**Background**

A large household-appliance manufacturer wants a low-priced robot vacuum cleaner that also mops, with its charging dock, to sell under its own label. We would supply the complete set. The price is renegotiated every year. Buyers live in flats with hard floors, thin rugs, low sofas and door sills.

**Goals**

- Clean under furniture with 85 mm of free height, and pass between chair legs 370 mm apart (soft bristles aside).
- Turn on the spot within a circle of the same 370 mm, bristles again aside.
- Travel at 0.25 m/s or more, and cross 12 mm door sills.
- Reach 4,500 Pa of suction.
- Run for 2.5 hours at the lowest suction setting, and draw 45 W with every motor at work.
- Hold at least 250 ml of dust and 200 ml of water. The user empties the dust and refills the water at the sink, without tools.
- Notice an obstacle at a push of 5 N or less, and stop at stairs and when lifted.
- Find its dock unaided and recharge within 6 hours.

**Constraints**

- Volume: 200,000 sets a year.
- Price to the buyer: 60 euros a set, with a reduction expected each year.
- Mass of robot and dock together: 3.5 kg at most, without the adapter.
- It must take the buyer's stock battery pack: four 18650 cells, 14.4 V, 2,600 mAh, 37 x 37 x 69 mm, 200 g, with a lead and a 3-pole plug.
- It must take the buyer's stock adapter: 19 V, 0.6 A, 5.5 x 2.1 mm plug.
- Indoor use, with dust, hair, and water from the mop.
- IEC 60335-1 and 60335-2-2 apply. Housings that enclose the pack must be UL 94 V-0.
- Users must be able to clear hair from the brushes. Service staff must be able to change the pack with a screwdriver.

## Design

**What 85 mm of height allows**

The pack is 37 mm high and the robot must clear the floor, so I stack from there. The underside is at 9 mm and the pack stands at 11. Its roof ends at 51.4, the main board lies at 56 and the top plate ends at 74.4. The bumper's rim is highest, at 76 mm. A scanning turret would add at least 15 mm and reach 89, so it is out, and the price wouldn't carry it either. The robot steers by wheel encoders and infrared.

The body is round and the wheels stand on its middle line, so it turns on the spot within a circle of 330 mm. That puts the pack, board and caster in front, the main roller between the wheels, and dust and water behind. I considered a dust bin with a separate tank. That needs two openings and two latches, and the user carries two things to the sink. One box forms the rear wall instead. The dust side is about 72 cm² by 43.7 mm, or some 310 ml. The tank is about 57 cm² by 45 mm, less the step over its rear notch, or some 245 ml.

**Keeping the nose down**

Water hangs behind the axle: 0.245 kg at about 130 mm gives 0.31 N m. Moving the axle back would cure it, but the blower stands right behind the right wheel well, and the circle that the robot needs for turning would grow by twice the shift. So five 3 mm steel plates, about 100 g each, lie some 108 mm ahead of the axle and give 0.53 N m. I estimate the centre of mass 12 mm ahead of the axle with the tank full and the mop off. That leaves 29 N x 12/114.5 = 3 N on the caster. It is thin and only an estimate: the caster load must be weighed with the box full, and ballast added if the nose lifts.

**Wheels**

Each wheel hangs on a swinging gear case and can drop 26 mm. A motor out on the arm would add swinging mass and flex its leads. I put it on the pivot line, where its sleeve is also the inner journal. A spring pulls 11.6 N, 28 mm above the pivot. At the tyre, 51.6 mm away, that makes 6.3 N before the arm's own weight.

Carpet drag (0.1 x 29 N) and a wet mop (6 N x 0.5) ask for 5.9 N, or 0.096 N m per wheel at 32.5 mm radius. The motor gives 3.6 mN m x 56 x 0.75 = 0.15 N m, and 0.5 at stall. Two tyres grip with at least 10 N at a friction of 0.8, and 23 N at most, so they slip before the motors stall at 31 N. At stall the last gear sees 0.5 N m / 14.7 mm = 34 N on teeth 4.7 mm wide. The shaft runs in two bronze bushes. The tyre's load acts 5 mm beyond the middle of the larger one, and even 15 N there gives only about 0.6 MPa.

Three gear stages (48/12, 48/12 and 42/12) make 56 to 1, so 4,700 rpm becomes 84 rpm and 0.29 m/s. The side brush uses the same three gears at 160 rpm, with 0.05 N m, or 0.6 N at the bristle tips. One set of gear tools serves all three drives, which helps the price. Acetal gears run against nylon ones on steel pins.

**Sweeping and air**

The roller turns at 1,200 rpm through 8.7 to 1. It has 0.045 N m rated, or 2.4 N at the bristles, and 0.16 N m at stall; carpet drag must be measured. If it were fixed to the chassis, its depth would change with every rug. Its housing therefore floats on a hinge and rides on two glides of the guard, which set the bristles 0.9 mm into the floor. A rolling bellows joins it to a fixed frame, so the box's gasket doesn't push on the floating part.

Air passes the roller, the box and its filter, and reaches a bought 30 W blower. Its blades end at 43.3 mm diameter, so at 36,000 rpm the tips run at 82 m/s. Air density times speed squared is 8.0 kPa, and 4,500 Pa needs 0.56 of that, which is reasonable for such a wheel. The exhaust leaves by four side slots with about 400 mm² open, against 285 mm² in the blower's nozzle.

**Water and mop**

A small diaphragm pump meters water from the tank through a nozzle into a channel in the mop plate, which has six outlets. The plate hangs under the box on two tapered pegs of unlike size with magnets, so it fits one way only and comes out with the box.

**Touching, seeing and docking**

The bumper slides 4 mm on two spigots of the shell. Two levers halve the force of their 2 N springs, so it gives way at 2 N and reaches 3.4 N at full travel, plus the switches' own force. Four infrared boards look through a dark polycarbonate window. Three cliff sensors and two wheel-drop switches guard against stairs and lifting. The dock sends two homing beams and an all-round beacon, and two leaf contacts press on plates beside the caster.

**Materials and tools at 200,000 a year**

Nearly everything is injection moulded, with drafted walls of about 2 mm. Chassis, bottom cover and battery hatch are V-0 PC-ABS, because they enclose the pack; most other housings are cheaper ABS. The box is smoked polycarbonate, so the water level shows. Its halves are welded ultrasonically, which saves a seal and screws.

The chassis and shell don't shrink alike. The farthest post is 166 mm from the locating one, and a 0.2 % difference makes 0.33 mm. So one post locates, and the other six have slots with 0.6 mm each way.

The roller's core is sawn from extruded tube. A moulded bore 135 mm long would need 1.2 mm of draft a side at half a degree, out of a 1.5 mm wall. Ballast plates are blanked, contacts are stamped, and foam seals are die-cut. Motors, blower, pump, filter, switches and screws are bought.

**Leads, assembly and service**

Leads run from sockets round the main board's edge. The long ones to the rear pass between the brush housing and the wheel wells, where forks hold them clear of the moving housing. There is slack at the wheel pivots and the bumper. Pack, blower and roller have 8.5 A plugs; 45 W at 14.4 V is 3.1 A.

The chassis takes sensors, wheel modules and covers from above, and the caster from below. The wheel springs are hooked in afterwards, through slots in the cover roofs. Brush unit, side drive, blower, pump, ballast and board follow, then bumper, box and upper shell. The robot is turned over for the bottom cover, mop, pack, roller and side brush. The user pulls two tabs to free the roller. Two screws open the battery hatch.

**Check against the brief**

- Height 85 mm: met, 76.
- Gap of 370 mm: met, 330 over the rubbing strip.
- Turning within 370 mm: met, 330.
- Speed 0.25 m/s: met at rated motor speed, 0.29.
- Sill of 12 mm: to be tested. The bumper clears it at 15.5 mm, but the caster's radius is only 8 mm, so the nose must slide up on the 36-degree slope of the underside, which ends at 9 mm, and then on the ramp of the caster's fork.
- Suction 4,500 Pa: to be tested with box and filter fitted. The blower's own rating is just 4,500 Pa, so any loss calls for a stronger one.
- Run time 2.5 hours: to be tested. The pack's 37 Wh allows 15 W, but the motors other than the blower are rated at 18.5 W, so their real draw must be budgeted first.
- Power 45 W: to be tested. The motors' nameplates add up to 48.5 W, which is 3.5 W too much if they all reach their ratings together, even before the boards draw anything. The controller must therefore limit the blower when the others are fully loaded, to 45 - 18.5 = 26.5 W less what the boards draw, and the suction test must show what that costs.
- Dust and water: met, about 310 and 245 ml against 250 and 200.
- Emptying without tools: met. Latch, lid and plug work by hand.
- Bump force 5 N: to be tested; the springs take 3.4 N of it.
- Stairs and lifting: to be tested.
- Finding the dock: to be tested.
- Recharge in 6 hours: to be tested. At 0.59 A it takes 4.4 hours plus the taper.
- Mass 3.5 kg: met, 2.87 with the dock.
- Stock adapter: met, by a 5.5 x 2.1 mm socket.
- Stock pack: not shown. Draft narrows the pocket to 69.2 mm at the pack's top, against 69, so it must be lengthened to suit the pack's tolerance. That and the plug's make must be asked of the buyer; the socket is a Micro-Fit 3.0.
- Brush cleaning and pack change: met. The roller comes out without tools, the side brush with one screw.
- Dust, hair and mop water: to be tested on gears, bearings and boards.
- Safety standards: to be tested; the pack's housings are V-0 material.
- Price: not costed; the parts list must be priced against the 60 euros. The missing turret, shared gears, brushed drive motors, ABS and welded box serve it.

The light caster load with a full tank stays open. The weak spots I accept are half a kilogram of steel that only balances, and a mop that takes up to 6 N off the wheels.

design.py (build123d, millimetres) builds the pieces and their assembly, and ends with product, the parts list, where each made piece names the folder of its shop programs. Its other words: bodies: what moves as one, the first standing still; joins: how the copies of a body hold; joints: a tree, each at 0 in the pose drawn; stops: copies that meet at the end of a range; couples: gears, screws, belts and cables; followers: pushed along until they touch; rolls: how it runs on the floor; springs: their two ends; cables: drawn only; order: each copy with the way it comes from, and how far; show: about six seconds of the product at work; along: threaded on before the wire is fixed; bends: pressed aside as the other moves; in_place: wound, tied or threaded where it sits; yearly: how many are made in a year; spec: the ratings, loads, sizes and flows of such a product; drives: what moves each axis. Part 1 of 4:

FILE: design.py
"""Robot vacuum and mop, 320 x 76 mm, standing at its dock. x is forward, y left, z up."""
from functools import cache
from math import acos, asin, atan2, cos, degrees, dist, pi, radians, sin, tan

from build123d import *


DRAFT = 0.6
GATE_ROOM = 0.5  # depth of the recess that faces a gate's vestige
SHUT_LEAN = 4  # degrees, of edges along which a mould's halves shut on each other
WALL = 2.0
PLAY = 0.2
ROOT, RIB_ROOT, BOX_ROOT, CASE_ROOT = 1, 0.7, 1.2, 0.9  # radii of inside corners, half the wall: chassis and caster, floor ribs, box, gear cases
PILOT = {2.2: 1.7, 2.9: 2.3}  # cored holes for thread-forming screws
CLEAR = {2.2: 2.5, 2.5: 2.8, 2.9: 3.3}
BOSS = {2.2: 5.2, 2.9: 6.6}

# Upper shell, top plate and keys
RADIUS, HEIGHT = 160, 76
SKIRT_Z, RIM_Z, SHELL_WALL = 16.5, 74, 2.5
DECK_Z, DECK_UNDER, DECK_R = 72, 69, 143
PLATE_R, PLATE_T = 149, 2.4
PLATE_PEGS = [(100, 70), (100, -70), (-120, 0)]
GAP_LEAN = 16.3  # the gap between shell and bumper leans back toward the floor
SHELL_END_X, BUMPER_END_X = -31.8, -21.5  # both at SKIRT_Z
FIN_R, FIN_Z = 153, 35
FIN_STEPS = [(-17.8, 75), (-17.2, 67), (-9.5, 67), (-9, 59.5), (20, 59.5), (22, 75)]  # the fin's top in (x, z)
VENT_Z, VENT_PITCH, VENT_W, VENT_COUNT = 30.5, 6.2, 3, 6
VENT_REAR, VENT_FRONT, VENT_STEP = 127.5, 105.5, 0.65  # degrees from the nose
KEY_X, KEY_PITCH, KEY_L, KEY_W, KEY_DISH = 85.5, 23, 42, 19, 14.5
KEYS = [(KEY_X + s * KEY_PITCH / 2, 0) for s in (-1, 1)]
KEY_SCREWS = [(KEY_X + s * 26, 0) for s in (-1, 1)]
KEY_BOARD_Z, BOARD_T, TACT_H, KEY_PADS = 64.6, 1.6, 3.5, (KEY_X, 7)
TONGUE_POST = (121, 64)
POSTS = [(48, 0)] + [(x, s * y) for x, y in (TONGUE_POST, (-45, 137), (-97, 77.5)) for s in (1, -1)]
POST_TOP, POST_D, POST_BORE, SPIGOT_D, SPIGOT_IN = 65.3, 11, 7.2, 7, 5
POST_SLOT = 0.6  # each way: shell and chassis shrink unlike about the first post

# Bumper
BUMPER_Z, BUMPER_R, BUMPER_TRAVEL = 21.3, 161.9, 4
LIP_R, LIP_Z = 148, 67.5
WINDOW_Z0, WINDOW_Z1, WINDOW_X = 33, 58.5, 9.5
RIB_TOP = WINDOW_Z1 - 1.2  # of the window's ribs
RUB_R, RUB_TOP, RUB_X = 165, 28, 8
STRIP_Z, STRIP_R = 15.5, 154.2  # clears a 15 mm threshold
LIP_RESTS = (10, 16, 149, 151.6)
EYES, EYE_R, EYE_Z, EYE_L, EYE_H, EYE_T, EYE_PADS = (45, 0, -45, -76), 152.8, 46, 22, 14, 1, -5
EYE_LENS, HOOD_TOP, EYE_LEAD_R, EYE_LEAD_Z, EYE_CLIPS = (6.3, 3.2), 5.9, 157.9, 37.3, (22.5, -22.5, -55, -68)
TONGUE_PLAY = 0.4  # each side of a spigot
LEVER_PIVOT, LEVER_TIP, LEVER_Z, LEVER_T, LEVER_BACK = (139, 22), (143.8, 62), 28.5, 5, 138
LEVER_SPRING_Y, LEVER_SPRING_X, LEVER_SPRING_D = 42, 119.5, 5
BUMP_SWITCH = (134.3, 53)
SWITCH_W, SWITCH_L, SWITCH_H, SWITCH_EAR, SWITCH_HOLE, PLUNGER_OUT = 6, 7, 5.8, 1.5, 10.7, 1.6

# Dust and water box
BOX_HALF, BOX_TOP, SEAM_Z, BOX_WALL, BOX_FLOOR = 115.6, 66.3, 49, 2.4, 19
BAND_H, BAND_OUT = 2.5, 0.25
WELD_TONGUE, RIDGE_W, RIDGE_H, RIDGE_FLANK = 1.4, 0.7, 0.5, 30  # the ridge is the ultrasonic weld's energy director
BOX_BEND = 1.6  # radius of the upright inside corners
SHOULDER_X, BOX_FRONT, NOSE_HALF, WAIST_HALF, PARTITION_X = -104, -46, 58, 66, -119
NOTCH_HALF, NOTCH_Z, NOTCH_X, RAIL_Y, RAIL_Z, STEP_Y = 25.5, 26, -132, 33, 12.7, 58.6
LATCH_HALF, LATCH_Z, LATCH_TOP, LATCH_TRAVEL = 14.5, 47.3, 64.2, 3.3
LATCH_BACK, LATCH_FRONT, WELL_HALF, LATCH_SPRING_X = -156.3, -146, 18.4, -151
LID_Z, LEDGE = 64.7, 2
INLET_HALF, INLET_Z0, INLET_Z1 = 29.5, 27.5, 43
FLAP_PIN, FLAP_PIN_D, FLAP_RIB, FLAP_OPEN = (-49.5, 47.9), 1.8, (32, 34.4), 80
PORT_X, PORT_Z, PORT_W, PORT_H = -70, 25.5, 30, 11
FILTER_Y, FILTER_T, FILTER_RIB, FILTER_FOAM, FILTER_FOLDS, LID_FOAM, SQUEEZE = -46, 10, 3.2, 4, 40, 3, 0.3
FRAME_X, FRAME_T, FRAME_HALF, FRAME_TOP, RUNNER_TOP, THROAT_LIP = -41.8, 2.6, 44, 67.5, 60, 4.75
VALVE_Y, VALVE_Z, FILL, FILL_D = 95, 23.5, (-124, 80), 12
MOP_R, MOP_X, MOP_Z, MOP_PEGS = 137, -50, 4, [(-112, 18), (-112, -18)]
MOP_PEG_DS, MOP_PEG_TAPER, MOP_PEG_TOP, MOP_PAD_T, MOP_RAMP, MOP_NOSE_Z = (13, 10), 8, 22, 5, 8, 6.8
MAGNET_D, MAGNET_H, MOP_MAGNETS, BOX_MAGNET = 6, 3, [(-56, 102), (-56, -102)], (-52.5, 50)
BOX_SENSOR, MOP_SENSOR, REED_D, REED_L = (-38.5, 53), (-80, 72), 2.7, 10
DRIP, DRIP_D, OUTLET_X, OUTLET_PITCH, OUTLET_COUNT, CHANNEL_TOP, CHANNEL_COVER_T = (-58, 76), 3.4, -69, 36, 6, 8, 0.5
CHANNEL_WALL, FOIL_RIDGE_W, FOIL_RIDGE_H = (3.1, 4.5), 0.45, 0.3  # the wall's faces, from the channel's middle

# Chassis and what stands on it
FLOOR_Z, FLOOR_TOP, FLAT_R, CHASSIS_R, BILGE_Z, BAY_TOP = 9, 14, 138, 153.2, 20, 66
BELLY_R, BELLY_Z, BELLY_SCREWS = 136.5, 11, [(x, s * y) for x, y in ((100, 66), (44, 36), (-43, 73)) for s in (1, -1)]
BATTERY_X, BATTERY_W, BATTERY_L, BATTERY_H, BATTERY_FOAM = 80, 38.6, 70, 37, 2
HATCH_SCREWS, HATCH_HALF, HATCH_EAR_Z = [(BATTERY_X, 42), (BATTERY_X, -42)], 48, 13.6
BATTERY_SOCKET, NICHE_ROOF, LEAD_Y = (52, -15.5), 34, 97.3
BULKHEAD_X, BRACE_YS = 30, (23.1, 24.9)
BOARD_Z, BOARD_X0, BOARD_X1, BOARD_HALF = 56, 55.5, 127, 56
BOARD_SCREWS = [(x, s * y) for x, y in ((64, 28), (109, 46)) for s in (1, -1)]
PLUGS = {"left wheel": (65, BOARD_HALF), "left drop": (75.5, BOARD_HALF), "pump": (83, BOARD_HALF), "speaker": (90.5, BOARD_HALF), "left cliff": (99.5, BOARD_HALF), "bay": (109, BOARD_HALF),
         "right wheel": (65, -BOARD_HALF), "right drop": (77, -BOARD_HALF), "side brush": (87, -BOARD_HALF), "right cliff": (99, -BOARD_HALF),
         "keys": (BOARD_X0, 41), "roller": (BOARD_X0, 17), "battery": (BOARD_X0, -14), "fan": (BOARD_X0, -41),
         "left bump": (BOARD_X1, 30), "charge": (BOARD_X1, 20), "front cliff": (BOARD_X1, 7), "infrared": (BOARD_X1, -11), "right bump": (BOARD_X1, -30)}
BALLAST_Z, BALLAST_T, BALLAST_PLATES, BALLAST_SCREWS = 37, 3, 5, [(109.5, -11), (100, 84)]
CASTER_X, CASTER_TRAIL, CASTER_D, CASTER_W, CASTER_WELL = 120, 5.5, 16, 12, 17.2
FORK_Z, SLEEVE_Z0, SLEEVE_Z1, STEM_D = 19, 23.5, 38, 4
CONTACT_X, CONTACT_Y, CONTACT_L, CONTACT_W, CONTACT_T = 122, 29, 16, 14, 0.5
CONTACT_Z, CONTACT_SEAT, CONTACT_SCREW, BEND_R = 8.4, 18.5, 108.5, 1.2
CLIFFS, CLIFF_R, CLIFF_EAR_Z, CLIFF_EAR = (57, 0, -57), 143.5, 33, 8.5
FAN, FAN_R, FAN_Z, FAN_H, FAN_EARS, FAN_EAR_R = (PORT_X, -101), 28, 36.1, 20, (25, 215, 315), 31.5
NOZZLE_X, NOZZLE_Y, NOZZLE_W = -65, -133, 22
PLENUM, PLENUM_R = (-89, -46, 35.3, 56.8), 151.3
DUCT_R, DUCT_Z0, DUCT_Z1, DUCT_GAP, GASKET_T = 21, 17, 34, 2.2, 3
DUCT_SCREWS = [(FAN[0] + s * 9, FAN[1] + 5) for s in (1, -1)]
PUMP_X, PUMP_EAR_Z = -78, 19
PUMP_SCREWS = [(PUMP_X, VALVE_Y + s * 11.5) for s in (1, -1)]
SPEAKER, SPEAKER_D, SPEAKER_Z = (-61, 120), 26, 22

# Gears: teeth and module. The wheels and the side brush share one train of 56 to 1.
# Pins and teeth get a plastic-safe synthetic grease (PAO, NLGI 2) before each case is shut
PINION, FIRST_WHEEL, FIRST_PINION = (12, 0.5), (48, 0.5), (12, 0.6)
SECOND_WHEEL, SECOND_PINION, OUTPUT_WHEEL = (48, 0.6), (12, 0.7), (42, 0.7)
IDLER, ROLLER_WHEEL = (34, 0.6), (26, 0.6)
SHIFT, BACKLASH = 0.3, 0.1
CASE_FLOOR, CASE_RIM, CASE_H, CASE_WALL, CASE_NECK = 1.8, 12, 14, 1.8, 5
PIN_D, PIN_L, PIN_SHIFT, HUB_D, NECK_D, HEX_AF, HEX_END, HUB_WEB = 2, 14, 0.7, 7, 12.8, 6, -12, -13.5
NECK_BUSH, LID_BUSH, BUSH_PRESS, PIN_PRESS, RUNNING = (8, 10, 4), (6, 8, 3), 0.06, 0.02, 0.15  # bore, outside, length
FIRST_FACE, SECOND_FACE, OUTPUT_FACE, ROLLER_FACE, IDLER_FOOT = 6.2, 7.6, 7, 7.8, 6.75
GEAR_LOW, GEAR_HIGH = CASE_FLOOR + RUNNING, CASE_RIM - RUNNING
HUB_OUT, WEB_SUNK, SHAFT_END = 0.3, 2.2, CASE_H + 0.5
GATE_R, GATE_PAD = 3.6, 2.6  # a pad beside a gear's hub takes the gate, whose vestige runs in a groove
MOTOR_PITCH, MOTOR_PILOT, MOTOR_TAP = 17, 7.6, 4

# Drive wheels
WHEEL_D, WHEEL_W, WHEEL_Y, RIM_D, TREADS = 65, 15, 112.5, 56, 20
CASE_Y, PIVOT_Z, WHEEL_DROP = 120.7, 27, 26
MOTOR_D, MOTOR_L, SLEEVE_R, SEAT_R, STUB_D = 24.4, 30.8, 14.6, 13.7, 8
WELL = (-35, 67.2, 103.7, 137.2)
WELL_WALL, COVER_TOP, COVER_UNDER = 2.2, 67.2, 65.7
COVER_SCREWS = [(-41.5, 108), (32, 97.3), (20, 143.8)]
PEG_R, PEG_D, HORN_R, HORN_TIP, HORN_T = 29, 4.4, 35, 2.5, 4.4
SPRING_Y, SPRING_D, ANCHOR_X, ANCHOR_D, ANCHOR_Z, ANCHOR_TOP = 130.4, 6.5, -27, 4.6, 51.7, 58.5
DROP_SWITCH_Y, DROP_SWITCH_Z = 123.6, 61.3
WHEEL_WIRE, LEVER_WIRE, LATCH_WIRE, LATCH_SPRING_D = 0.8, 0.5, 0.5, 6

# Main brush. The bristles reach 0.9 mm and the blades 0.6 mm into the floor on which the guard glides.
ROLLER_X, ROLLER_Z, ROLLER_R, ROLLER_HALF, CORE_D, CORE_WALL, V_TWIST, SQUARE_AF = -6, 18, 19, 67.5, 16, 1.5, 22, 5.4
CHAMBER_R, HEAD_Z, HEAD_Y, HEAD_END, CHEEK_T = 19.3, 6.5, 75, -88, 4.4
HEAD_PIVOT, HEAD_SINK, HEAD_FLOAT, TRUNNION_D, SADDLE_Y = (42, 26), -1.5, 6, 5, 68.4
MOUTH_X, CUFF_X, THROAT_TOP, THROAT_WALL, LUG_X, LUG_YS = -32.5, -28.5, 41, 1.7, -38.3, (59, 62)
TRAIN_RISE, GUARD_Z, CATCH_Y, CATCH_Z, TAB_X, EAR_PAD = 42, 4, 52, 19, 25.5, 0.6
CATCH_HALF, CATCH_SLOTS = 3.9, ((1, 15), (-1, 4))  # half the length of the slot beside a front and a rear catch
HEAD_OPENING = (-34, 26.5, -93, 93)

# Side brush
SIDE, SIDE_Z, SIDE_FOLDS, SIDE_AIM, BRUSH_Z = (90, -95), 20, (70, 150, 40), -82, 3.8
TUFT = [(30, 0, 5.9, 4.4), (39, -0.3, 5.7, 5), (52, -6, 4.5, 6), (65, -10.5, 2.9, 7), (76, -12, 1.8, 8), (86, -12, 1.2, 9.5)]  # along, aside, height, width

# Dock
DOCK_X, DOCK_L, DOCK_W, DOCK_H, DOCK_BAND, DOCK_TAPER = 186.5, 126, 41, 101, 20, 0.7
DOCK_ASIDE = 2.5
DOCK_CAP_L, DOCK_CAP_W, DOCK_CAP_Z = 116.5, 31.5, DOCK_H - 2.9
DOCK_LAMPS = [(DOCK_X, 0), (DOCK_X + 6.5, -20)]
DOCK_CAP_GATE = (DOCK_X, 12)
SOCKET_Y, SOCKET_Z, SOCKET_D, SOCKET_PLATE = -65, 13.3, 6.6, 15
JACK_W, JACK_H, JACK_L, JACK_AXIS = 9, 11, 14, 6.5
DOCK_FLOOR, DOCK_FLOOR_TOP, PRONG_X, LEAF_Z, LEAF_T, LEAF_W, LEAF_SCREW = 1, 4, 110, 7.2, 0.6, 8, 175
DOCK_POSTS, DOCK_POST_TOP = [(DOCK_X, 42), (DOCK_X, -42)], 88
DOCK_FEET = [(x, s * y) for x, y in ((118, CONTACT_Y), (200, 28)) for s in (1, -1)]
DOCK_BOARD_X, DOCK_BOARD_L, DOCK_BOARD_H = 190, 44, 56
DOCK_PADS = {"socket": (2, 21), "plus": (-13, 21), "minus": (13, 21), "beacon": (-10, DOCK_BOARD_H), "lamp": (10, DOCK_BOARD_H)}  # across and up the board
DOCK_BEAMS, SEPTUM, SEPTUM_HALF, BEACON_Z = (4, 43), (171.2, 187.3), 3.3, 87


def polar(r, angle, about=(0, 0)):
    return about[0] + r * cos(radians(angle)), about[1] + r * sin(radians(angle))


def both(points):
    return [(x, s * y) for x, y in points for s in (1, -1)]


def centres(a, b):
    return (a[0] + b[0]) * a[1] / 2


def tip_r(gear, shift=-SHIFT):
    return gear[1] * (gear[0] / 2 + 1 + shift)


def leaning(x, z):
    """x at height z on a line that passes x at the skirt's edge and leans like the bumper gap."""
    return x + (z - SKIRT_Z) * tan(radians(GAP_LEAN))


def train(steps, angles):
    """The shafts of a gear train, from the output at the origin to the motor."""
    shafts = [(0, 0)]
    for (a, b), angle in zip(steps, angles):
        shafts.append(polar(centres(a, b), angle, shafts[-1]))
    return shafts


def phases(steps, shafts, start):
    """How far each shaft is turned so that its teeth lie in the gaps of the one before."""
    turns = [start]
    for (a, b), p, q in zip(steps, shafts, shafts[1:]):
        line = degrees(atan2(q[1] - p[1], q[0] - p[0]))
        turns.append(line + 180 + 180 / b[0] - (turns[-1] - line) * a[0] / b[0])
    return turns


SLOW_STEPS = [(OUTPUT_WHEEL, SECOND_PINION), (SECOND_WHEEL, FIRST_PINION), (FIRST_WHEEL, PINION)]
ROLLER_STEPS = [(ROLLER_WHEEL, IDLER), (IDLER, FIRST_PINION), (FIRST_WHEEL, PINION)]
WHEEL_SHAFTS, SIDE_SHAFTS, ROLLER_SHAFTS = train(SLOW_STEPS, (0, 0, 0)), train(SLOW_STEPS, SIDE_FOLDS), train(ROLLER_STEPS, (0, 0, 0))
SLOW_ROOM = [tip_r(g) + 0.6 for g in (OUTPUT_WHEEL, SECOND_WHEEL, FIRST_WHEEL)]
WHEEL_ROOM, SIDE_ROOM = [*SLOW_ROOM, SLEEVE_R - CASE_WALL], [*SLOW_ROOM, 11.8]
ROLLER_ROOM = [tip_r(ROLLER_WHEEL, SHIFT) + 0.6, tip_r(IDLER) + 0.6, SLOW_ROOM[2], 12.2]
WHEEL_EARS = [(-18.9, 0), *both([(38, 16.9)])]
SIDE_EARS = [polar(r + CASE_WALL + 1.2, a, p) for p, r, a in zip(SIDE_SHAFTS, SIDE_ROOM, (205, 5, 150))]
ROLLER_EARS = both([(ROLLER_SHAFTS[2][0], 16.2)])

ARM = WHEEL_SHAFTS[-1][0]
ARM_UP = degrees(asin((WHEEL_D / 2 - PIVOT_Z) / ARM))
ARM_SWING = ARM_UP + degrees(asin((WHEEL_DROP - WHEEL_D / 2 + PIVOT_Z) / ARM))
PIVOT_X = ARM * cos(radians(ARM_UP))
PEG_UP, HORN_DOWN = polar(PEG_R, 90 - ARM_SWING / 2, (PIVOT_X, PIVOT_Z)), polar(HORN_R, 90 + ARM_SWING / 2, (PIVOT_X, PIVOT_Z))
DROP_STOP_X = HORN_DOWN[0] - HORN_TIP
DROP_SWITCH_X = DROP_STOP_X - PLUNGER_OUT / 2
DROP_LEAD = (DROP_SWITCH_X - 8, DROP_SWITCH_Y - 8)
TROUGH_R = CHAMBER_R + WALL
ROLLER_UP = (Pos(HEAD_PIVOT[0], 0, HEAD_PIVOT[1]) * Rot(0, HEAD_FLOAT, 0) * Pos(ROLLER_X - HEAD_PIVOT[0], 0, ROLLER_Z - HEAD_PIVOT[1])).position
LUG_Z = (Pos(HEAD_PIVOT[0], 0, HEAD_PIVOT[1]) * Rot(0, -HEAD_SINK, 0) * Pos(LUG_X - HEAD_PIVOT[0], 0, FLOOR_TOP - HEAD_PIVOT[1])).position.Z
BATTERY_ROOF = BELLY_Z + BATTERY_H + BATTERY_FOAM * (1 - SQUEEZE)
BALLAST_TOP = BALLAST_Z + BALLAST_PLATES * BALLAST_T
OUTLETS = [(OUTLET_X, OUTLET_PITCH * (k - (OUTLET_COUNT - 1) / 2)) for k in range(OUTLET_COUNT)]
JACK_Y = SOCKET_Y + WALL
WHEEL_SPRING_L = PEG_UP[0] - PEG_D / 2 - ANCHOR_X - ANCHOR_D / 2
LATCH_SEAT = NOTCH_Z + BOX_WALL
LEVER_SPRING_L, LATCH_SPRING_L = LEVER_BACK - LEVER_SPRING_X, LATCH_Z - LATCH_SEAT
SIDE_TAPER = degrees(atan2(WAIST_HALF - NOSE_HALF, BOX_FRONT - SHOULDER_X))
PORT_Y = -NOSE_HALF - (BOX_FRONT - PORT_X) * tan(radians(SIDE_TAPER)) + (SEAM_Z - PORT_Z) * tan(radians(DRAFT))
PORT = Plane((PORT_X, PORT_Y, PORT_Z), x_dir=(*polar(1, SIDE_TAPER), 0), z_dir=(*polar(1, SIDE_TAPER - 90), 0))
PORT_WAY = Plane(PORT.origin, x_dir=(1, 0, 0), z_dir=(0, -1, 0))
WHEEL_FRAMES = [Plane((0, s * CASE_Y, WHEEL_D / 2), x_dir=(cos(radians(ARM_UP)), 0, -sin(radians(ARM_UP))), z_dir=(0, s, 0)).location for s in (1, -1)]
ROLLER_FRAME = Plane((ROLLER_X, HEAD_Y, ROLLER_Z), x_dir=(cos(radians(TRAIN_RISE)), 0, sin(radians(TRAIN_RISE))), z_dir=(0, 1, 0)).location
SIDE_FRAME = Pos(*SIDE, SIDE_Z)
ADD, CUT, KEEP = Mode.ADD, Mode.SUBTRACT, Mode.INTERSECT


# Sketches

def discs(d, points=((0, 0),)):
    with BuildSketch() as s:
        with Locations(*points):
            Circle(d / 2)
    return s.sketch


def rects(*spans, r=0):
    """Rectangles (x0, x1, y0, y1), with corners of radius r."""
    with BuildSketch() as s:
        for x0, x1, y0, y1 in spans:
            with Locations(((x0 + x1) / 2, (y0 + y1) / 2)):
                RectangleRounded(abs(x1 - x0), abs(y1 - y0), r) if r else Rectangle(abs(x1 - x0), abs(y1 - y0))
    return s.sketch


def pair(x0, x1, y0, y1, r=0):
    return rects((x0, x1, y0, y1), (x0, x1, -y1, -y0), r=r)


def outline(points):
    """A polygon. A point with a third number is rounded to that radius."""
    turn = sum(p[0] * q[1] - q[0] * p[1] for p, q in zip(points, [*points[1:], points[0]]))
    with BuildSketch() as s:
        Polygon(*[p[:2] for p in (points if turn > 0 else points[::-1])], align=None)
        for x, y, r in (p for p in points if len(p) == 3):
            fillet(s.vertices().sort_by_distance((x, y, 0))[0], r)
    return s.sketch


def oval(length, width, at=(0, 0), angle=0):
    with BuildSketch() as s:
        with Locations(at):
            SlotOverall(length, width, rotation=angle)
    return s.sketch


def hexagon(across):
    with BuildSketch() as s:
        RegularPolygon(across / 2, 6, major_radius=False)
    return s.sketch


def square(across):
    return rects((-across / 2, across / 2, -across / 2, across / 2))


def belt(circles):
    """The outline of a taut band round circles (centre, radius), given anticlockwise."""
    normals = [degrees(atan2(q[1] - p[1], q[0] - p[0]) - acos((a - b) / dist(p, q))) for (p, a), (q, b) in zip(circles, [*circles[1:], circles[0]])]
    with BuildSketch() as s:
        with BuildLine():
            for k, (p, r) in enumerate(circles):
                q, b = circles[(k + 1) % len(circles)]
                CenterArc(p, r, normals[k - 1], (normals[k] - normals[k - 1]) % 360)
                Line(polar(r, normals[k], p), polar(b, normals[k], q))
        make_face()
    return s.sketch


def eased(sketch, r):
    """The sketch with its sharp corners rounded."""
    sharp = lambda wire: [b @ 0 for a, b in zip(wire[-1:] + wire, wire) if (a % 1).get_angle(b % 0) > 3]
    with BuildSketch() as s:
        add(sketch)
        for corner in [c for face in sketch.faces() for c in sharp(list(face.outer_wire().order_edges()))]:
            fillet(s.vertices().sort_by_distance(corner)[0], r)
    return s.sketch


def teeth(gear, shift):
    """Involute spur teeth, 20 degrees; one tooth points along x."""
    z, m = gear
    alpha = radians(20)
    base, root, tip = m * z / 2 * cos(alpha), m * (z / 2 - 1.25 + shift), tip_r(gear, shift)
    involute = lambda a: tan(a) - a
    half = lambda r: degrees((pi / 2 + 2 * shift * tan(alpha) - BACKLASH / 2 / m) / z + involute(alpha) - involute(acos(min(base / r, 1))))
    foot = max(base, root)
    edges = []
    for k in range(z):
        at = lambda r, side, k=k: polar(r, 360 * k / z + side * half(r))
        for side in (-1, 1):
            edges.append(Edge.make_three_point_arc(at(foot, side), at((foot + tip) / 2, side), at(tip, side)))
            if foot > root:
                edges.append(Edge.make_line(at(root, side), at(foot, side)))
        edges += [Edge.make_line(at(tip, -1), at(tip, 1)), Edge.make_line(at(root, 1), at(root, -1, k + 1))]
    face = Face(Wire(edges))
    return Sketch([face if face.normal_at().Z > 0 else -face])


# Features. Each works on the part that is being built.

def prisms(sketch, z0, z1, angle=DRAFT, on=Plane.XY):
    """Solids that are true to the sketch at z0 and lean in by the angle toward z1."""
    way, solids = 1 if z1 > z0 else -1, []
    for face in sketch.faces():
        solid = Solid.extrude(face.moved(Pos(0, 0, z0)), (0, 0, z1 - z0))
        if angle:
            sides = [f for f in solid.faces() if abs(f.normal_at().Z) < 0.5]
            solid = solid.draft(sides, Plane((0, 0, z0), z_dir=(0, 0, way)), angle)
        solids.append(solid.moved(on.location))
    return solids


def pad(sketch, z0, z1, angle=DRAFT, on=Plane.XY, mode=ADD):
    add(prisms(sketch, z0, z1, angle, on), mode=mode)


def pocket(sketch, z0, z1, angle=DRAFT, on=Plane.XY):
    pad(sketch, z0, z1, angle, on, CUT)


def rise(sketch, top, foot, angle=DRAFT):
    """A rib or boss that is true to the sketch at its free end and widens toward its foot."""
    pad(sketch, top, foot, -angle)


def level(edges, z):
    return edges.filter_by(lambda edge: all(abs((edge @ t).Z - z) < 1e-3 for t in (0, 0.4, 1)))


def corners(edges, points):
    """The upright edges nearest to points of the plan."""
    upright = edges.filter_by(lambda edge: abs((edge % 0.5).Z) > 0.99)
    return [min(upright, key=lambda edge: dist(point, tuple(edge @ 0.5)[:2])) for point in points]


def hollow(sketch, mouth, floor, r, angle=DRAFT, on=Plane.XY):
    """A pocket whose walls meet its floor in a fillet."""
    add([solid.fillet(r, level(solid.edges(), floor)).moved(on.location) for solid in prisms(sketch, mouth, floor, angle)], mode=CUT)


def rooted(solids, foot, r):
    """Walls or bosses, each with a fillet round its root on the face at height foot."""
    for solid in solids:
        way = 1 if solid.center().Z > foot else -1
        face, = prisms(square(4 * RADIUS), foot, foot - way, 0)
        stood, = (face + solid).solids()
        add(stood.fillet(r, level(stood.edges(), foot).filter_by(lambda edge: (edge @ 0).length < 2 * RADIUS)) - face)


def stand(sketch, top, foot, r=ROOT, angle=DRAFT):
    """A rise with a fillet round its root."""
    rooted(prisms(sketch, top, foot, -angle), foot, r)


def bore(d, points, z0, z1, on=Plane.XY):
    pocket(discs(d, points), z0, z1, 0, on)


def spin(profile, mode=ADD):
    """Revolves a profile of (radius, z) about z. The seam lies at the rear."""
    revolve(Plane((0, 0, 0), x_dir=(-1, 0, 0), z_dir=(0, 1, 0)) * outline(profile), Axis.Z, mode=mode)


def across(profile, y0, y1, mode=ADD):
    """Extrudes a profile of (x, z) from y0 to y1."""
    pad(profile, -y0, -y1, 0, Plane.XZ, mode)


def screw_bosses(points, size, top, foot, deep):
    """Bosses for thread-forming screws; the pilot runs from the free end to deep."""
    rise(discs(BOSS[size], points), top, foot)
    bore(PILOT[size], points, top, deep)


def mirrored(part):
    with BuildPart() as p:
        add(mirror(part, Plane.XZ, mode=Mode.PRIVATE))
    return p.part


# Upper shell, top plate, keys

def ahead_of(x):
    return outline([(leaning(x, 0), 0), (260, 0), (260, 90), (leaning(x, 90), 90)])


def vent_slots(rows, shorter=0, width=VENT_W):
    along = lambda angle: polar(RADIUS, angle)[0]
    ends = [(along(VENT_FRONT - k * VENT_STEP + shorter), along(VENT_REAR - shorter), VENT_Z + k * VENT_PITCH) for k in rows]
    return Sketch([oval(abs(b - a), width, ((a + b) / 2, z)).face() for a, b, z in ends])


@cache
def vent_cutter(side):
    """Left: six open slots. Right: six grooves, the middle four open for the exhaust."""
    with BuildPart() as p:
        pad(vent_slots(range(VENT_COUNT)), -side * RADIUS, -side * 115, 0, Plane.XZ)
        pocket(discs(2 * (RADIUS - (SHELL_WALL + 1 if side > 0 else 1.2))), 0, HEIGHT, 0)
        if side < 0:
            pad(vent_slots(range(1, VENT_COUNT - 1), 2, VENT_W - 0.6), RADIUS, 115, 0, Plane.XZ)
            pocket(discs(2 * (RADIUS - SHELL_WALL - 1)), 0, HEIGHT, 0)
    return p.part


def box_opening():
    half, top = BOX_HALF + 0.35, BOX_TOP + 0.3
    return outline([(-half - 0.6, 10), (half + 0.6, 10), (half, top, 3.6), (-half, top, 3.6)])


SKIRT_INSIDE = [(RADIUS - SHELL_WALL - 0.4, 71.3), (RADIUS - SHELL_WALL + 0.3, SKIRT_Z)]


@cache
def make_upper_shell():
    inner = RADIUS - SHELL_WALL
    with BuildPart() as p:
        spin([(0, DECK_UNDER), (153.5, DECK_UNDER), (156, 71.3), *SKIRT_INSIDE, (RADIUS + 0.3, SKIRT_Z), (RADIUS - 0.4, 72.3),
              (158.1, RIM_Z), (155.3, RIM_Z), (153.6, 71.2, 3), (147.5, 71.2), (146.7, DECK_Z), (0, DECK_Z)])
        # room for the bumper
        with BuildPart(mode=CUT):
            across(ahead_of(SHELL_END_X), -170, 170)
            pocket(discs(2 * DECK_R), 0, HEIGHT, 0)
        # striker of the box's latch, and the opening for the box
        rise(rects((-inner - 0.5, LATCH_BACK - 0.25, -7, 7)), BOX_TOP, 71.4)
        pocket(box_opening(), -170, -90, 0, Plane.YZ)
        # inner walls behind the bumper gaps
        pad((discs(2 * FIN_R) - discs(2 * FIN_R - 4.4)) & pair(-28, 8, 100, 170), DECK_UNDER + 0.5, FIN_Z)
        with BuildPart(mode=CUT):
            across(outline(FIN_STEPS), -170, 170)
            pad(discs(2 * FIN_R + 1.2) - discs(2 * DECK_R), 59, HEIGHT, 0, mode=KEEP)
        # stiffening ribs, and spigots for the chassis posts
        pad(discs(262) - discs(259), DECK_UNDER, DECK_UNDER - 1.3, 0)
        pad(discs(71.5) - discs(68.5) + pair(-0.75, 0.75, 35, 130) + rects((-130, -35, -0.75, 0.75)), DECK_UNDER, DECK_UNDER - 1.3, 0)
        pad(discs(SPIGOT_D + 0.1, POSTS), DECK_UNDER, POST_TOP - SPIGOT_IN)
        chamfer(p.edges(Select.LAST).filter_by(GeomType.CIRCLE).group_by(Axis.Z)[0], 0.7)
        pad(pair(TONGUE_POST[0] - 0.8, TONGUE_POST[0] + 0.8, TONGUE_POST[1] - 6, TONGUE_POST[1] + 6), DECK_UNDER, LIP_Z + PLAY, 0)
        pocket(discs(PILOT[2.9] + 0.1, POSTS), POST_TOP - SPIGOT_IN, DECK_UNDER + 0.8)
        # hollow pegs that stop the brush housing's rise
        pegs = both([(ROLLER_UP.X, 50)])
        rise(discs(7, pegs), ROLLER_UP.Z + TROUGH_R, DECK_UNDER)
        pocket(discs(4.2, pegs), DECK_Z, ROLLER_UP.Z + TROUGH_R + WALL)
        # seat of the keys and their board
        pocket(oval(KEY_L + 4.4, KEY_W + 4.4, (KEY_X, 0)), DECK_Z, DECK_Z - 1, 0)
        bore(KEY_DISH + 1, KEYS, DECK_Z, DECK_UNDER)
        screw_bosses(KEY_SCREWS, 2.2, KEY_BOARD_Z + BOARD_T, DECK_UNDER, DECK_Z)
        bore(3.2, PLATE_PEGS, DECK_Z, DECK_UNDER - 2)
        add([vent_cutter(1), vent_cutter(-1)], mode=CUT)
    return p.part


@cache
def make_top_plate():
    with BuildPart() as p:
        spin([(0, DECK_Z), (PLATE_R, DECK_Z), (PLATE_R - 0.1, DECK_Z + PLATE_T, 1.3), (0, DECK_Z + PLATE_T)])
        pad(discs(3, PLATE_PEGS), DECK_Z, DECK_UNDER, 1)
        pocket(oval(KEY_L + 0.6, KEY_W + 0.6, (KEY_X, 0)), DECK_Z + PLATE_T, DECK_Z, 2)
    return p.part


@cache
def make_keys():
    top, depth = DECK_Z + PLATE_T, 1
    ball = (KEY_DISH ** 2 / 4 + depth ** 2) / (2 * depth)
    with BuildPart() as p:
        pad(oval(KEY_L, KEY_W, (KEY_X, 0)), DECK_Z, top, 1)
        fillet(p.edges().group_by(Axis.Z)[-1], 0.4)
        pad(oval(KEY_L + 4, KEY_W + 4, (KEY_X, 0)), DECK_Z - 1, DECK_Z, 0)
        with Locations(*[(x, y, top + ball - depth) for x, y in KEYS]):
            Sphere(ball, rotation=(90, 0, 0), mode=CUT)
        # each key hangs on a thin web and has a stem over its switch
        pocket(discs(KEY_DISH + 1, KEYS), DECK_Z - 1, DECK_Z + 0.5, 0)
        rise(discs(4, KEYS), KEY_BOARD_Z + BOARD_T + TACT_H, DECK_Z + 0.5, 2)
    return p.part


# Bumper

def bumper_r(z):
    return BUMPER_R - (z - BUMPER_Z) * 0.03


def window_side(shrink=0):
    x = WINDOW_X + shrink
    lean = lambda z: x + (z - WINDOW_Z0) * tan(radians(GAP_LEAN))
    return outline([(lean(30), 30), (260, 30), (260, WINDOW_Z1 + 0.4 - shrink), (lean(WINDOW_Z1), WINDOW_Z1 + 0.4 - shrink, 4.5)])


@cache
def window_cutter(reach=165):
    """The window's opening. Its sills are bevelled, so that one slide can leave it forward."""
    with BuildPart() as p:
        spin([(157, WINDOW_Z0 + 1), (162, WINDOW_Z0), (reach, WINDOW_Z0), (reach, WINDOW_Z1), (162, WINDOW_Z1), (157, WINDOW_Z1 - 1)])
        across(window_side(), -300, 300, KEEP)
    return p.part


@cache
def make_bumper():
    x, y = TONGUE_POST
    with BuildPart() as p:
        spin([(BUMPER_R - SHELL_WALL, BUMPER_Z), (BUMPER_R, BUMPER_Z), (bumper_r(73), 73), (158, HEIGHT), (155.8, HEIGHT), (153.9, 70, 3.5), (LIP_R, 70), (LIP_R, LIP_Z),
              (152.8, LIP_Z), (155, 68.8), (156.2, 72), (bumper_r(72) - SHELL_WALL, 72)])
        # webs close the rim's two ends
        with BuildPart():
            spin([(153.6, LIP_Z - 2.5), (159, LIP_Z - 2.5), (159, 72.5), (156, 72.5), (153.6, 68.5)])
            across(ahead_of(BUMPER_END_X + WALL), -170, 170, CUT)
        across(ahead_of(BUMPER_END_X), -170, 170, KEEP)
        # rubbing strip
        with BuildPart():
            spin([(160.5, BUMPER_Z), (RUB_R, BUMPER_Z), (RUB_R - 0.1, RUB_TOP - 0.8, 0.8), (160.5, RUB_TOP + 0.4)])
            pad(outline([(RUB_X - 3, -160), (RUB_X + 3, -168), (170, -168), (170, 168), (RUB_X + 3, 168), (RUB_X - 3, 160)]), BUMPER_Z, RUB_TOP + 1, 3, mode=KEEP)
        # slotted tongues, which ride on the shell's spigots
        for side in (1, -1):
            pad(oval(47, 20, (x + 15, side * y)) & discs(304), LIP_Z, POST_TOP + PLAY, 0)
            pocket(oval(SPIGOT_D + 0.05 + BUMPER_TRAVEL, SPIGOT_D + 2 * TONGUE_PLAY, (x + BUMPER_TRAVEL / 2, side * y)), POST_TOP + PLAY, LIP_Z, -10)
        with BuildPart(mode=CUT):
            spin([(158, BUMPER_Z), (RUB_R - SHELL_WALL, BUMPER_Z), (RUB_R - SHELL_WALL - 0.2, RUB_TOP - 3), (158, RUB_TOP - 2)])
            pad(rects((RUB_X + 5, 170, -170, 170)), BUMPER_Z, RUB_TOP, 3, mode=KEEP)
        # ribs in the rubbing strip's hollow, to which the lower strip is welded
        for angle in range(-78, 79, 12):
            rise(Rot(0, 0, angle) * rects((BUMPER_R - SHELL_WALL, RUB_R - 2, -0.8, 0.8)), BUMPER_Z, RUB_TOP - 1.8)
        add(window_cutter(), mode=CUT)
    return p.part


def eye_frame(angle):
    return Plane((*polar(EYE_R, angle), EYE_Z), x_dir=(*polar(1, angle + 90), 0), z_dir=(*polar(1, angle), tan(radians(DRAFT)))).location


@cache
def make_window():
    z0, z1, top = WINDOW_Z0 + 0.1, WINDOW_Z1 - 0.1, RIB_TOP
    sill = lambda r: (162 - r) * 0.2
    out0, out1 = bumper_r(z0), bumper_r(z1)
    with BuildPart() as p:
        spin([(out0 - WALL, z0 + sill(out0 - WALL)), (out0, z0 + sill(out0)), (out1, z1 - sill(out1)), (out1 - WALL, z1 - sill(out1 - WALL))])
        across(window_side(0.1), -170, 170, KEEP)
        # two ribs carry each infrared board
        for angle in EYES:
            ribs = pair(EYE_R + EYE_T - (top - EYE_Z) * tan(radians(DRAFT)), 160, EYE_L / 2 - 2, EYE_L / 2 - 0.4)
            pad(Rot(0, 0, angle) * ribs, top, EYE_Z - EYE_H / 2)
        # notched ribs pinch the boards' leads, and keep them clear of the wheel covers
        for angle in EYE_CLIPS:
            pad(Rot(0, 0, angle) * rects((EYE_LEAD_R - 2.8, 160, -0.85, 0.85)), top, EYE_LEAD_Z - 1.6)
            pocket(Rot(0, 0, angle) * rects((EYE_LEAD_R - 1.2, EYE_LEAD_R + 1.2, -2, 2)), EYE_LEAD_Z - 1.6, EYE_LEAD_Z + 0.7, 0)
    return p.part


@cache
def make_sensor_hood():
    """Opaque walls from an infrared board to the window keep the emitter's light off both receivers."""
    (x, y), half, low = EYE_LENS, EYE_L / 2 - 2.3, EYE_PADS + 2
    with BuildPart() as p:
        pad(rects((-half, half, low, EYE_H / 2)) - rects((-3.5, 3.5, low + 1.5, EYE_H / 2 - 1.2)), HOOD_TOP - 1, HOOD_TOP, 0)
        pad(rects(*[(s * 3.5, s * 4.6, low, EYE_H / 2) for s in (1, -1)]), HOOD_TOP - 1, EYE_T)
        bore(2.8, [(x, y), (-x, y)], HOOD_TOP - 1, HOOD_TOP)
    return p.part


@cache
def make_bumper_strip():
    inner = BUMPER_R - SHELL_WALL
    with BuildPart() as p:
        spin([(STRIP_R, STRIP_Z), (BUMPER_R - 1.2, STRIP_Z), (BUMPER_R - 0.3, STRIP_Z + 1), (BUMPER_R - 0.1, BUMPER_Z), (inner - 0.1, BUMPER_Z), (inner - 0.15, BUMPER_Z + 1.5),
              (inner - 1.5, BUMPER_Z + 1.5), (inner - 1.7, STRIP_Z + WALL), (STRIP_R, STRIP_Z + WALL)])
        # webs close its two ends
        with BuildPart():
            spin([(STRIP_R, STRIP_Z + WALL), (inner - 1, STRIP_Z + WALL), (inner - 1, BUMPER_Z), (STRIP_R + 1.5, BUMPER_Z)])
            pad(rects((-40, BUMPER_END_X + 2.7, -170, 170)), STRIP_Z, BUMPER_Z, mode=KEEP)
        across(ahead_of(BUMPER_END_X - 0.4), -170, 170, KEEP)
    return p.part


# Dust and water box

def box_rear(inset=0):
    return discs(2 * (RADIUS - inset)) & rects((-170, SHOULDER_X - inset, inset - BOX_HALF, BOX_HALF - inset))


def box_nose(inset=0):
    front, nose, waist, back = BOX_FRONT - inset, NOSE_HALF - inset * 0.87, WAIST_HALF - inset * 1.01, PARTITION_X - BOX_WALL + inset
    r = max(5 - inset, 1)
    return outline([(front, -nose, r), (front, nose, r), (SHOULDER_X, waist), (back, waist, r), (back, -waist, r), (SHOULDER_X, -waist)])


def latch_well(grow=0):
    return rects((-170, LATCH_FRONT + 0.4 + grow, -WELL_HALF - grow, WELL_HALF + grow))


def box_plan():
    """The box seen from above, with a fillet where the dust chamber leaves the tank."""
    with BuildSketch() as s:
        add(box_rear() + box_nose())
        for x, y in both([(SHOULDER_X, WAIST_HALF)]):
            fillet(s.vertices().sort_by_distance((x, y, 0))[0], BOX_ROOT)
    return s.sketch


def latch_room():
    return eased(latch_well() & discs(2 * (RADIUS - BOX_WALL)), BOX_BEND)


def tank_room(inset=BOX_WALL):
    return box_rear(inset) - box_nose(BOX_WALL - inset) - latch_well(inset)


def latch_opening():
    half, z = LATCH_HALF + 0.3, LATCH_Z - LATCH_TRAVEL
    return outline([(-half, z, 3), (half, z, 3), (half + 0.25, SEAM_Z), (half, LATCH_TOP + 0.1), (-half, LATCH_TOP + 0.1), (-half - 0.25, SEAM_Z)])


def latch_slide(out):
    """What the latch's opening takes from the rear wall."""
    with BuildPart() as p:
        pad(latch_opening(), -out, LATCH_BACK, 0, Plane.YZ)
        pocket(discs(2 * (RADIUS - BOX_WALL - 0.3)), 0, HEIGHT, 0)
    return p.part


def dust_opening(inset=0):
    """The opening under the lid. The filter and the clean chamber behind it have a fixed roof."""
    return box_nose(BOX_WALL + LEDGE + inset) & rects((-170, 0, FILTER_Y + FILTER_T / 2 + inset, 170))


def filter_ribs(y0, y1, reach):
    front, back = BOX_FRONT - BOX_WALL, PARTITION_X
    return rects((front + 1, front - reach, y0, y1), (back - 1, back + reach, y0, y1))


def flap_ribs(reach):
    return pair(BOX_FRONT - BOX_WALL + 1, BOX_FRONT - BOX_WALL - reach, *FLAP_RIB)


@cache
def tub_cutters(out=4):
    """The air inlet, the seat of the water valve, and the port to the fan."""
    inlet = prisms(rects((-INLET_HALF, INLET_HALF, INLET_Z0, INLET_Z1), r=2), BOX_FRONT + out, BOX_FRONT - 4, 0, Plane.YZ)
    valve = prisms(discs(6, [(VALVE_Y, VALVE_Z)]), SHOULDER_X + out, SHOULDER_X - 4, 0, Plane.YZ)
    port = prisms(rects((-PORT_W / 2, PORT_W / 2, -PORT_H / 2, PORT_H / 2), r=2), out, -5.5, 0, PORT_WAY)
    return inlet + valve + port

@cache
def make_box_tub():
    with BuildPart() as p:
        pad(box_plan(), SEAM_Z, SKIRT_Z)
        # two skids under the rear edge, and the shallow steps beside them
        pocket(pair(-170, SHOULDER_X - 8, RAIL_Y, STEP_Y), SKIRT_Z, SKIRT_Z + 1, 0)
        pad(discs(2 * RADIUS - 0.9) & pair(-170, NOTCH_X + 6, NOTCH_HALF - 1, RAIL_Y), SKIRT_Z, RAIL_Z, 2)
        hollow(box_nose(BOX_WALL), SEAM_Z, BOX_FLOOR, BOX_ROOT)
        # the tank's floor steps up over the notch
        step = rects((-170, NOTCH_X + BOX_WALL - 0.2, -NOTCH_HALF - 2, NOTCH_HALF + 2))
        hollow(eased(tank_room(), BOX_BEND), SEAM_Z, LATCH_SEAT, BOX_ROOT)
        hollow(eased(tank_room() - step, BOX_BEND), SEAM_Z, BOX_FLOOR, BOX_ROOT)
        pocket(discs(2 * RADIUS - 6.5) & pair(-170, NOTCH_X + 3.5, NOTCH_HALF + 2.5, RAIL_Y - 2.3), BOX_FLOOR + BOX_ROOT, RAIL_Z + WALL, 1)
        hollow(rects((-170, NOTCH_X, -NOTCH_HALF - 0.15, NOTCH_HALF + 0.15), r=BOX_BEND), RAIL_Z - 1, NOTCH_Z, BOX_ROOT)
        # well of the latch, with the peg of its spring
        hollow(latch_room(), SEAM_Z, LATCH_SEAT, BOX_ROOT)
        pad(discs(4.2, [(LATCH_SPRING_X, 0)]), LATCH_SEAT, LATCH_SEAT + 6, 2)
        pocket(latch_opening(), -165, LATCH_BACK + 1, 0, Plane.YZ)
        # rebate of the weld, the filter's sealing ribs and stops, sockets of the mop plate
        pocket(tank_room(BOX_WALL / 2), SEAM_Z, SEAM_Z - 1.5, 0)
        rise(filter_ribs(FILTER_Y - 1, FILTER_Y + 1, FILTER_RIB), SEAM_Z, BOX_FLOOR)
        y = FILTER_Y - FILTER_T / 2 - 0.3
        rise(filter_ribs(y, y - 1.4, 8.5), SEAM_Z - 2, BOX_FLOOR)
        stand(discs(MOP_PEG_DS[0] + 3, MOP_PEGS), MOP_PEG_TOP + MAGNET_H + WALL, BOX_FLOOR, BOX_ROOT - 0.2)
        for d, peg in zip(MOP_PEG_DS, MOP_PEGS):
            pocket(discs(d, [peg]), SKIRT_Z, MOP_PEG_TOP, MOP_PEG_TAPER)
        bore(MAGNET_D + 0.1, MOP_PEGS, MOP_PEG_TOP, MOP_PEG_TOP + MAGNET_H)
        # seat of the magnet that tells the robot the box is home
        rise(discs(MAGNET_D + 4, [BOX_MAGNET]), SKIRT_Z + MAGNET_H + WALL, BOX_FLOOR)
        bore(MAGNET_D + 0.1, [BOX_MAGNET], SKIRT_Z, SKIRT_Z + MAGNET_H)
        # slotted ribs carry the flap's pins
        (x, z), r = FLAP_PIN, FLAP_PIN_D / 2 + 0.15
        rise(flap_ribs(FILTER_RIB + 0.1), SEAM_Z, BOX_FLOOR)
        pocket(rects((x - r, x + r, -FLAP_RIB[1] - 1, FLAP_RIB[1] + 1)), SEAM_Z, z - r + 0.1, 0)
        add(tub_cutters(), mode=CUT)
    return p.part


@cache
def make_box_top():
    roof, tongue = LATCH_TOP + 0.1, SEAM_Z - WELD_TONGUE
    ridge = lambda plan, inset: plan(inset - RIDGE_W / 2) - plan(inset + RIDGE_W / 2)
    with BuildPart() as p:
        pad(box_plan(), SEAM_Z, BOX_TOP)
        half = BOX_HALF - 0.1
        pad(outline([(-half - 2, 40), (half + 2, 40), (half - 0.1, BOX_TOP + 0.05, 3.5), (0.1 - half, BOX_TOP + 0.05, 3.5)]), -170, 0, 0, Plane.YZ, KEEP)
        # the weld's band and tongue
        pad(discs(2 * (RADIUS + BAND_OUT)) & rects((-170, SHOULDER_X - 3, 0.5 - BOX_HALF, BOX_HALF - 0.5)), SEAM_Z, SEAM_Z + BAND_H)
        pad(tank_room(BOX_WALL / 2 + 0.05), SEAM_Z, tongue, 0)
        # ridges round the tank and along the dust chamber's wall, as moulded: the weld melts them into the tub
        pad(ridge(tank_room, BOX_WALL * 3 / 4), tongue, tongue - RIDGE_H, RIDGE_FLANK)
        with BuildPart():
            pad(ridge(box_nose, BOX_WALL / 2), SEAM_Z, SEAM_Z - RIDGE_H, RIDGE_FLANK)
            pocket(rects((-170, SHOULDER_X - BOX_WALL, -BOX_HALF, BOX_HALF)), SEAM_Z, tongue, 0)
        hollow(eased(tank_room(), BOX_BEND), tongue, roof, ROOT)
        hollow(latch_room(), SEAM_Z, roof, ROOT)
        pocket(latch_opening(), -165, LATCH_BACK + 1, 0, Plane.YZ)
        pocket(rects((LATCH_BACK - 0.2, LATCH_BACK + 4, -6.3, 6.3)), roof, BOX_TOP, 0)
        # dust chamber, with the ledge for its lid
        hollow(box_nose(BOX_WALL), SEAM_Z, LID_Z - WALL, ROOT)
        pad(filter_ribs(FILTER_Y - 1, FILTER_Y + 1, FILTER_RIB + 0.1) + flap_ribs(LEDGE), LID_Z - WALL, SEAM_Z)
        pocket(dust_opening(), LID_Z - WALL, LID_Z, 0)
        pocket(box_nose(BOX_WALL), BOX_TOP, LID_Z, 0)
        pocket(rects((BOX_FRONT - BOX_WALL - 1, BOX_FRONT - BOX_WALL + GATE_ROOM, -6, 6)), BOX_TOP, LID_Z, 0)  # room for the lid's gate
        # filler, with room for a fingernail beside its plug
        recess = lambda d: oval(d + 4, d, (FILL[0] + 2, FILL[1]))
        pad(recess(FILL_D + 9), roof, LID_Z - WALL, 0)
        pocket(recess(FILL_D + 6), BOX_TOP, LID_Z, 0)
        bore(FILL_D, [FILL], LID_Z, LID_Z - WALL)
    return p.part


@cache
def make_inlet_flap():
    """Hangs inside the inlet: the air lifts it, and it falls shut when the fan stops. Its origin is on its pins."""
    half, r = FLAP_RIB[0] - 0.6, FLAP_PIN_D / 2
    with BuildPart() as p:
        pad(rects((-half, half, INLET_Z0 - 2 - FLAP_PIN[1], 0)), -0.2, r - 0.05, 0, Plane.YZ)
        across(discs(FLAP_PIN_D), -FLAP_RIB[1], FLAP_RIB[1])
    return p.part


@cache
def make_dust_lid():
    grip = (BOX_FRONT - 38, 20)
    with BuildPart() as p:
        pad(box_nose(BOX_WALL + PLAY), LID_Z, BOX_TOP, 0)
        skirt = LID_FOAM * (1 - SQUEEZE)
        pad(dust_opening(skirt), LID_Z, LID_Z - LID_FOAM, 0)
        hollow(eased(dust_opening(skirt + 1.4), 0.9), LID_Z - LID_FOAM, LID_Z, RIB_ROOT, 0)
        # a tongue that keeps the filter in its seat
        x0, x1, _, top = filter_frame()
        y = FILTER_Y + FILTER_T / 2 + skirt
        pad(rects(((x0 + x1) / 2 - 8, (x0 + x1) / 2 + 8, y, y + 1.4)), LID_Z - LID_FOAM, top - 3)
        # two finger hollows with a bar between
        hollows = [(grip[0], grip[1] + s * 8.5) for s in (1, -1)]
        rooted(prisms(discs(16.5, hollows), LID_Z, LID_Z - 5.5, 8), LID_Z, CASE_ROOT)
        hollow(discs(13.8, hollows), BOX_TOP, LID_Z - 3.9, CASE_ROOT, 8)
    return p.part


@cache
def make_lid_seal():
    with BuildPart() as p:
        pad(dust_opening(-LID_FOAM * SQUEEZE) - dust_opening(LID_FOAM * (1 - SQUEEZE)), 0, LID_FOAM, 0)
    return p.part


def filter_frame(grow=0):
    """The filter's outline in (x, z). Its foam edge is squeezed against the floor, the roof and the sealing ribs."""
    gap = FILTER_FOAM * (1 - SQUEEZE) - grow
    return PARTITION_X + FILTER_RIB + gap, BOX_FRONT - BOX_WALL - FILTER_RIB - gap, BOX_FLOOR + gap, LID_Z - WALL - gap


@cache
def make_filter_seal():
    with BuildPart() as p:
        pad(rects(filter_frame(FILTER_FOAM), r=1) - rects(filter_frame()), -4, 4, 0)
    return p.part


@cache
def make_fill_plug():
    with BuildPart() as p:
        spin([(0, 0), (4, 0), (4.2, -4), (5.4, -4), (FILL_D / 2 + 0.3, -2.6), (FILL_D / 2 + 0.3, 0), (FILL_D / 2 + 2.4, 0), (FILL_D / 2 + 2.4, 1.5), (0, 1.5)])
        bore(0.8, [(0, 0)], 0, 1.5)  # lets air in as the pump draws; too fine for water to run out
    return p.part


@cache
def make_latch():
    scoop = lambda t, r=0.6: outline([(t - LATCH_HALF, LATCH_Z + t, 3.8 - t), (LATCH_HALF - t, LATCH_Z + t, 3.8 - t), (LATCH_HALF - t, LATCH_TOP - t, r), (t - LATCH_HALF, LATCH_TOP - t, r)])
    with BuildPart() as p:
        pad(scoop(0), LATCH_BACK, LATCH_FRONT, DRAFT, Plane.YZ)
        pad(scoop(0), LATCH_BACK, -161, DRAFT, Plane.YZ)
        pad(rects((1.2 - WELL_HALF, WELL_HALF - 1.2, LATCH_Z + 3, LATCH_TOP - 1)), LATCH_BACK, LATCH_BACK + WALL, 0, Plane.YZ)
        hollow(scoop(1.7, BOX_ROOT), -161, LATCH_FRONT - WALL, CASE_ROOT, DRAFT, Plane.YZ)
        pad(discs(2 * RADIUS - 0.4), 40, 70, 0, mode=KEEP)
        # hook, with its lead-in ramp forward, and the tab that centres the spring
        with BuildPart():
            across(outline([(LATCH_BACK, LATCH_TOP - 1), (LATCH_BACK + 3.8, LATCH_TOP - 1), (LATCH_BACK + 3.8, BOX_TOP), (LATCH_BACK + 0.8, 68.9), (LATCH_BACK, 68.9)]), -6, 6)
            pad(rects((-5.9, 5.9, 60, 72)), LATCH_BACK, LATCH_FRONT, 1, Plane.YZ, KEEP)
        pad(rects((-1.2, 1.2, LATCH_Z - 3, LATCH_Z + 1)), LATCH_SPRING_X - 1.4, LATCH_SPRING_X + 1.4, 0, Plane.YZ)
        pad(rects((-1.2, 1.2, LATCH_Z, LATCH_Z + 1)), LATCH_BACK, LATCH_SPRING_X, 0, Plane.YZ)
    return p.part


# Dock

def dock_oval(inset=0):
    return oval(DOCK_L - 2 * inset, DOCK_W - 2 * inset, (DOCK_X, 0), 90)


def dock_plan(inset=0):
    return dock_oval(inset) + rects((DOCK_X - SOCKET_PLATE / 2 + inset, DOCK_X + SOCKET_PLATE / 2 - inset, SOCKET_Y + inset, (DOCK_W - DOCK_L) / 2))


@cache
def make_dock_tower():
    """Of the same black PC as the bumper's window, which lets infrared through."""
    cap = lambda grow: oval(DOCK_CAP_L + 2 * grow, DOCK_CAP_W + 2 * grow, (DOCK_X, 0), 90)
    with BuildPart() as p:
        pad(dock_oval(), DOCK_BAND, DOCK_H, DOCK_TAPER)
        fillet(p.edges().group_by(Axis.Z)[-1], 1.5)
        pocket(cap(1.5), DOCK_H, DOCK_H - 1.3, 45)
        pocket(cap(0.15), DOCK_H, DOCK_CAP_Z, 0)
        pad(dock_oval(2.6), DOCK_BAND, DOCK_BAND - 1.8, 0)
        pocket(dock_oval(3.6), DOCK_BAND - 1.8, DOCK_CAP_Z - WALL, 1)
        screw_bosses(DOCK_POSTS, 2.9, DOCK_POST_TOP, DOCK_CAP_Z - WALL, DOCK_CAP_Z - 1.2)
        bore(3.1, DOCK_LAMPS[1:], DOCK_CAP_Z, DOCK_CAP_Z - WALL)
        bore(4, [DOCK_CAP_GATE], DOCK_CAP_Z, DOCK_CAP_Z - GATE_ROOM)
        # the beacon shines up at a polished hollow cone, which throws its light level all round
        beacon, cone = DOCK_LAMPS[:1], BEACON_Z + 7.6
        pad(discs(7, beacon), DOCK_CAP_Z - WALL, BEACON_Z)
        bore(3.1, beacon, BEACON_Z, BEACON_Z + 4.4)
        pocket(discs(4.1, beacon), cone, DOCK_CAP_Z, -DRAFT)
        pocket(discs(4.1, beacon), cone, cone - 1.9, 45)
    return p.part


@cache
def make_dock_cap():
    with BuildPart() as p:
        pad(oval(DOCK_CAP_L, DOCK_CAP_W, (DOCK_X, 0), 90), DOCK_CAP_Z, DOCK_CAP_Z + 1.8, 0)
        with Locations(Pos(0, 0, DOCK_CAP_Z + 1.8)):
            with Locations(*DOCK_LAMPS):
                CounterSinkHole(1.55, 1.85, counter_sink_angle=110)
    return p.part


def socket_cutter(out=1):
    return prisms(discs(SOCKET_D, [(DOCK_X, SOCKET_Z)]), out - SOCKET_Y, -SOCKET_Y - 3.5, 0, Plane.XZ)[0]


def contact_notches():
    return prisms(pair(160, 175, CONTACT_Y - LEAF_W / 2 - 1, CONTACT_Y + LEAF_W / 2 + 1), DOCK_FLOOR_TOP, LEAF_Z + 1.5, SHUT_LEAN)


@cache
def make_dock_base():
    with BuildPart() as p:
        pad(dock_plan(-0.3), DOCK_FLOOR_TOP, DOCK_BAND, DOCK_TAPER)
        pocket(dock_plan(WALL - 0.3), DOCK_FLOOR_TOP, DOCK_BAND - WALL, DOCK_TAPER)
        pocket(dock_oval(2.5), DOCK_BAND, DOCK_BAND - WALL, 0)
        add(contact_notches(), mode=CUT)
        add(socket_cutter(), mode=CUT)
    return p.part
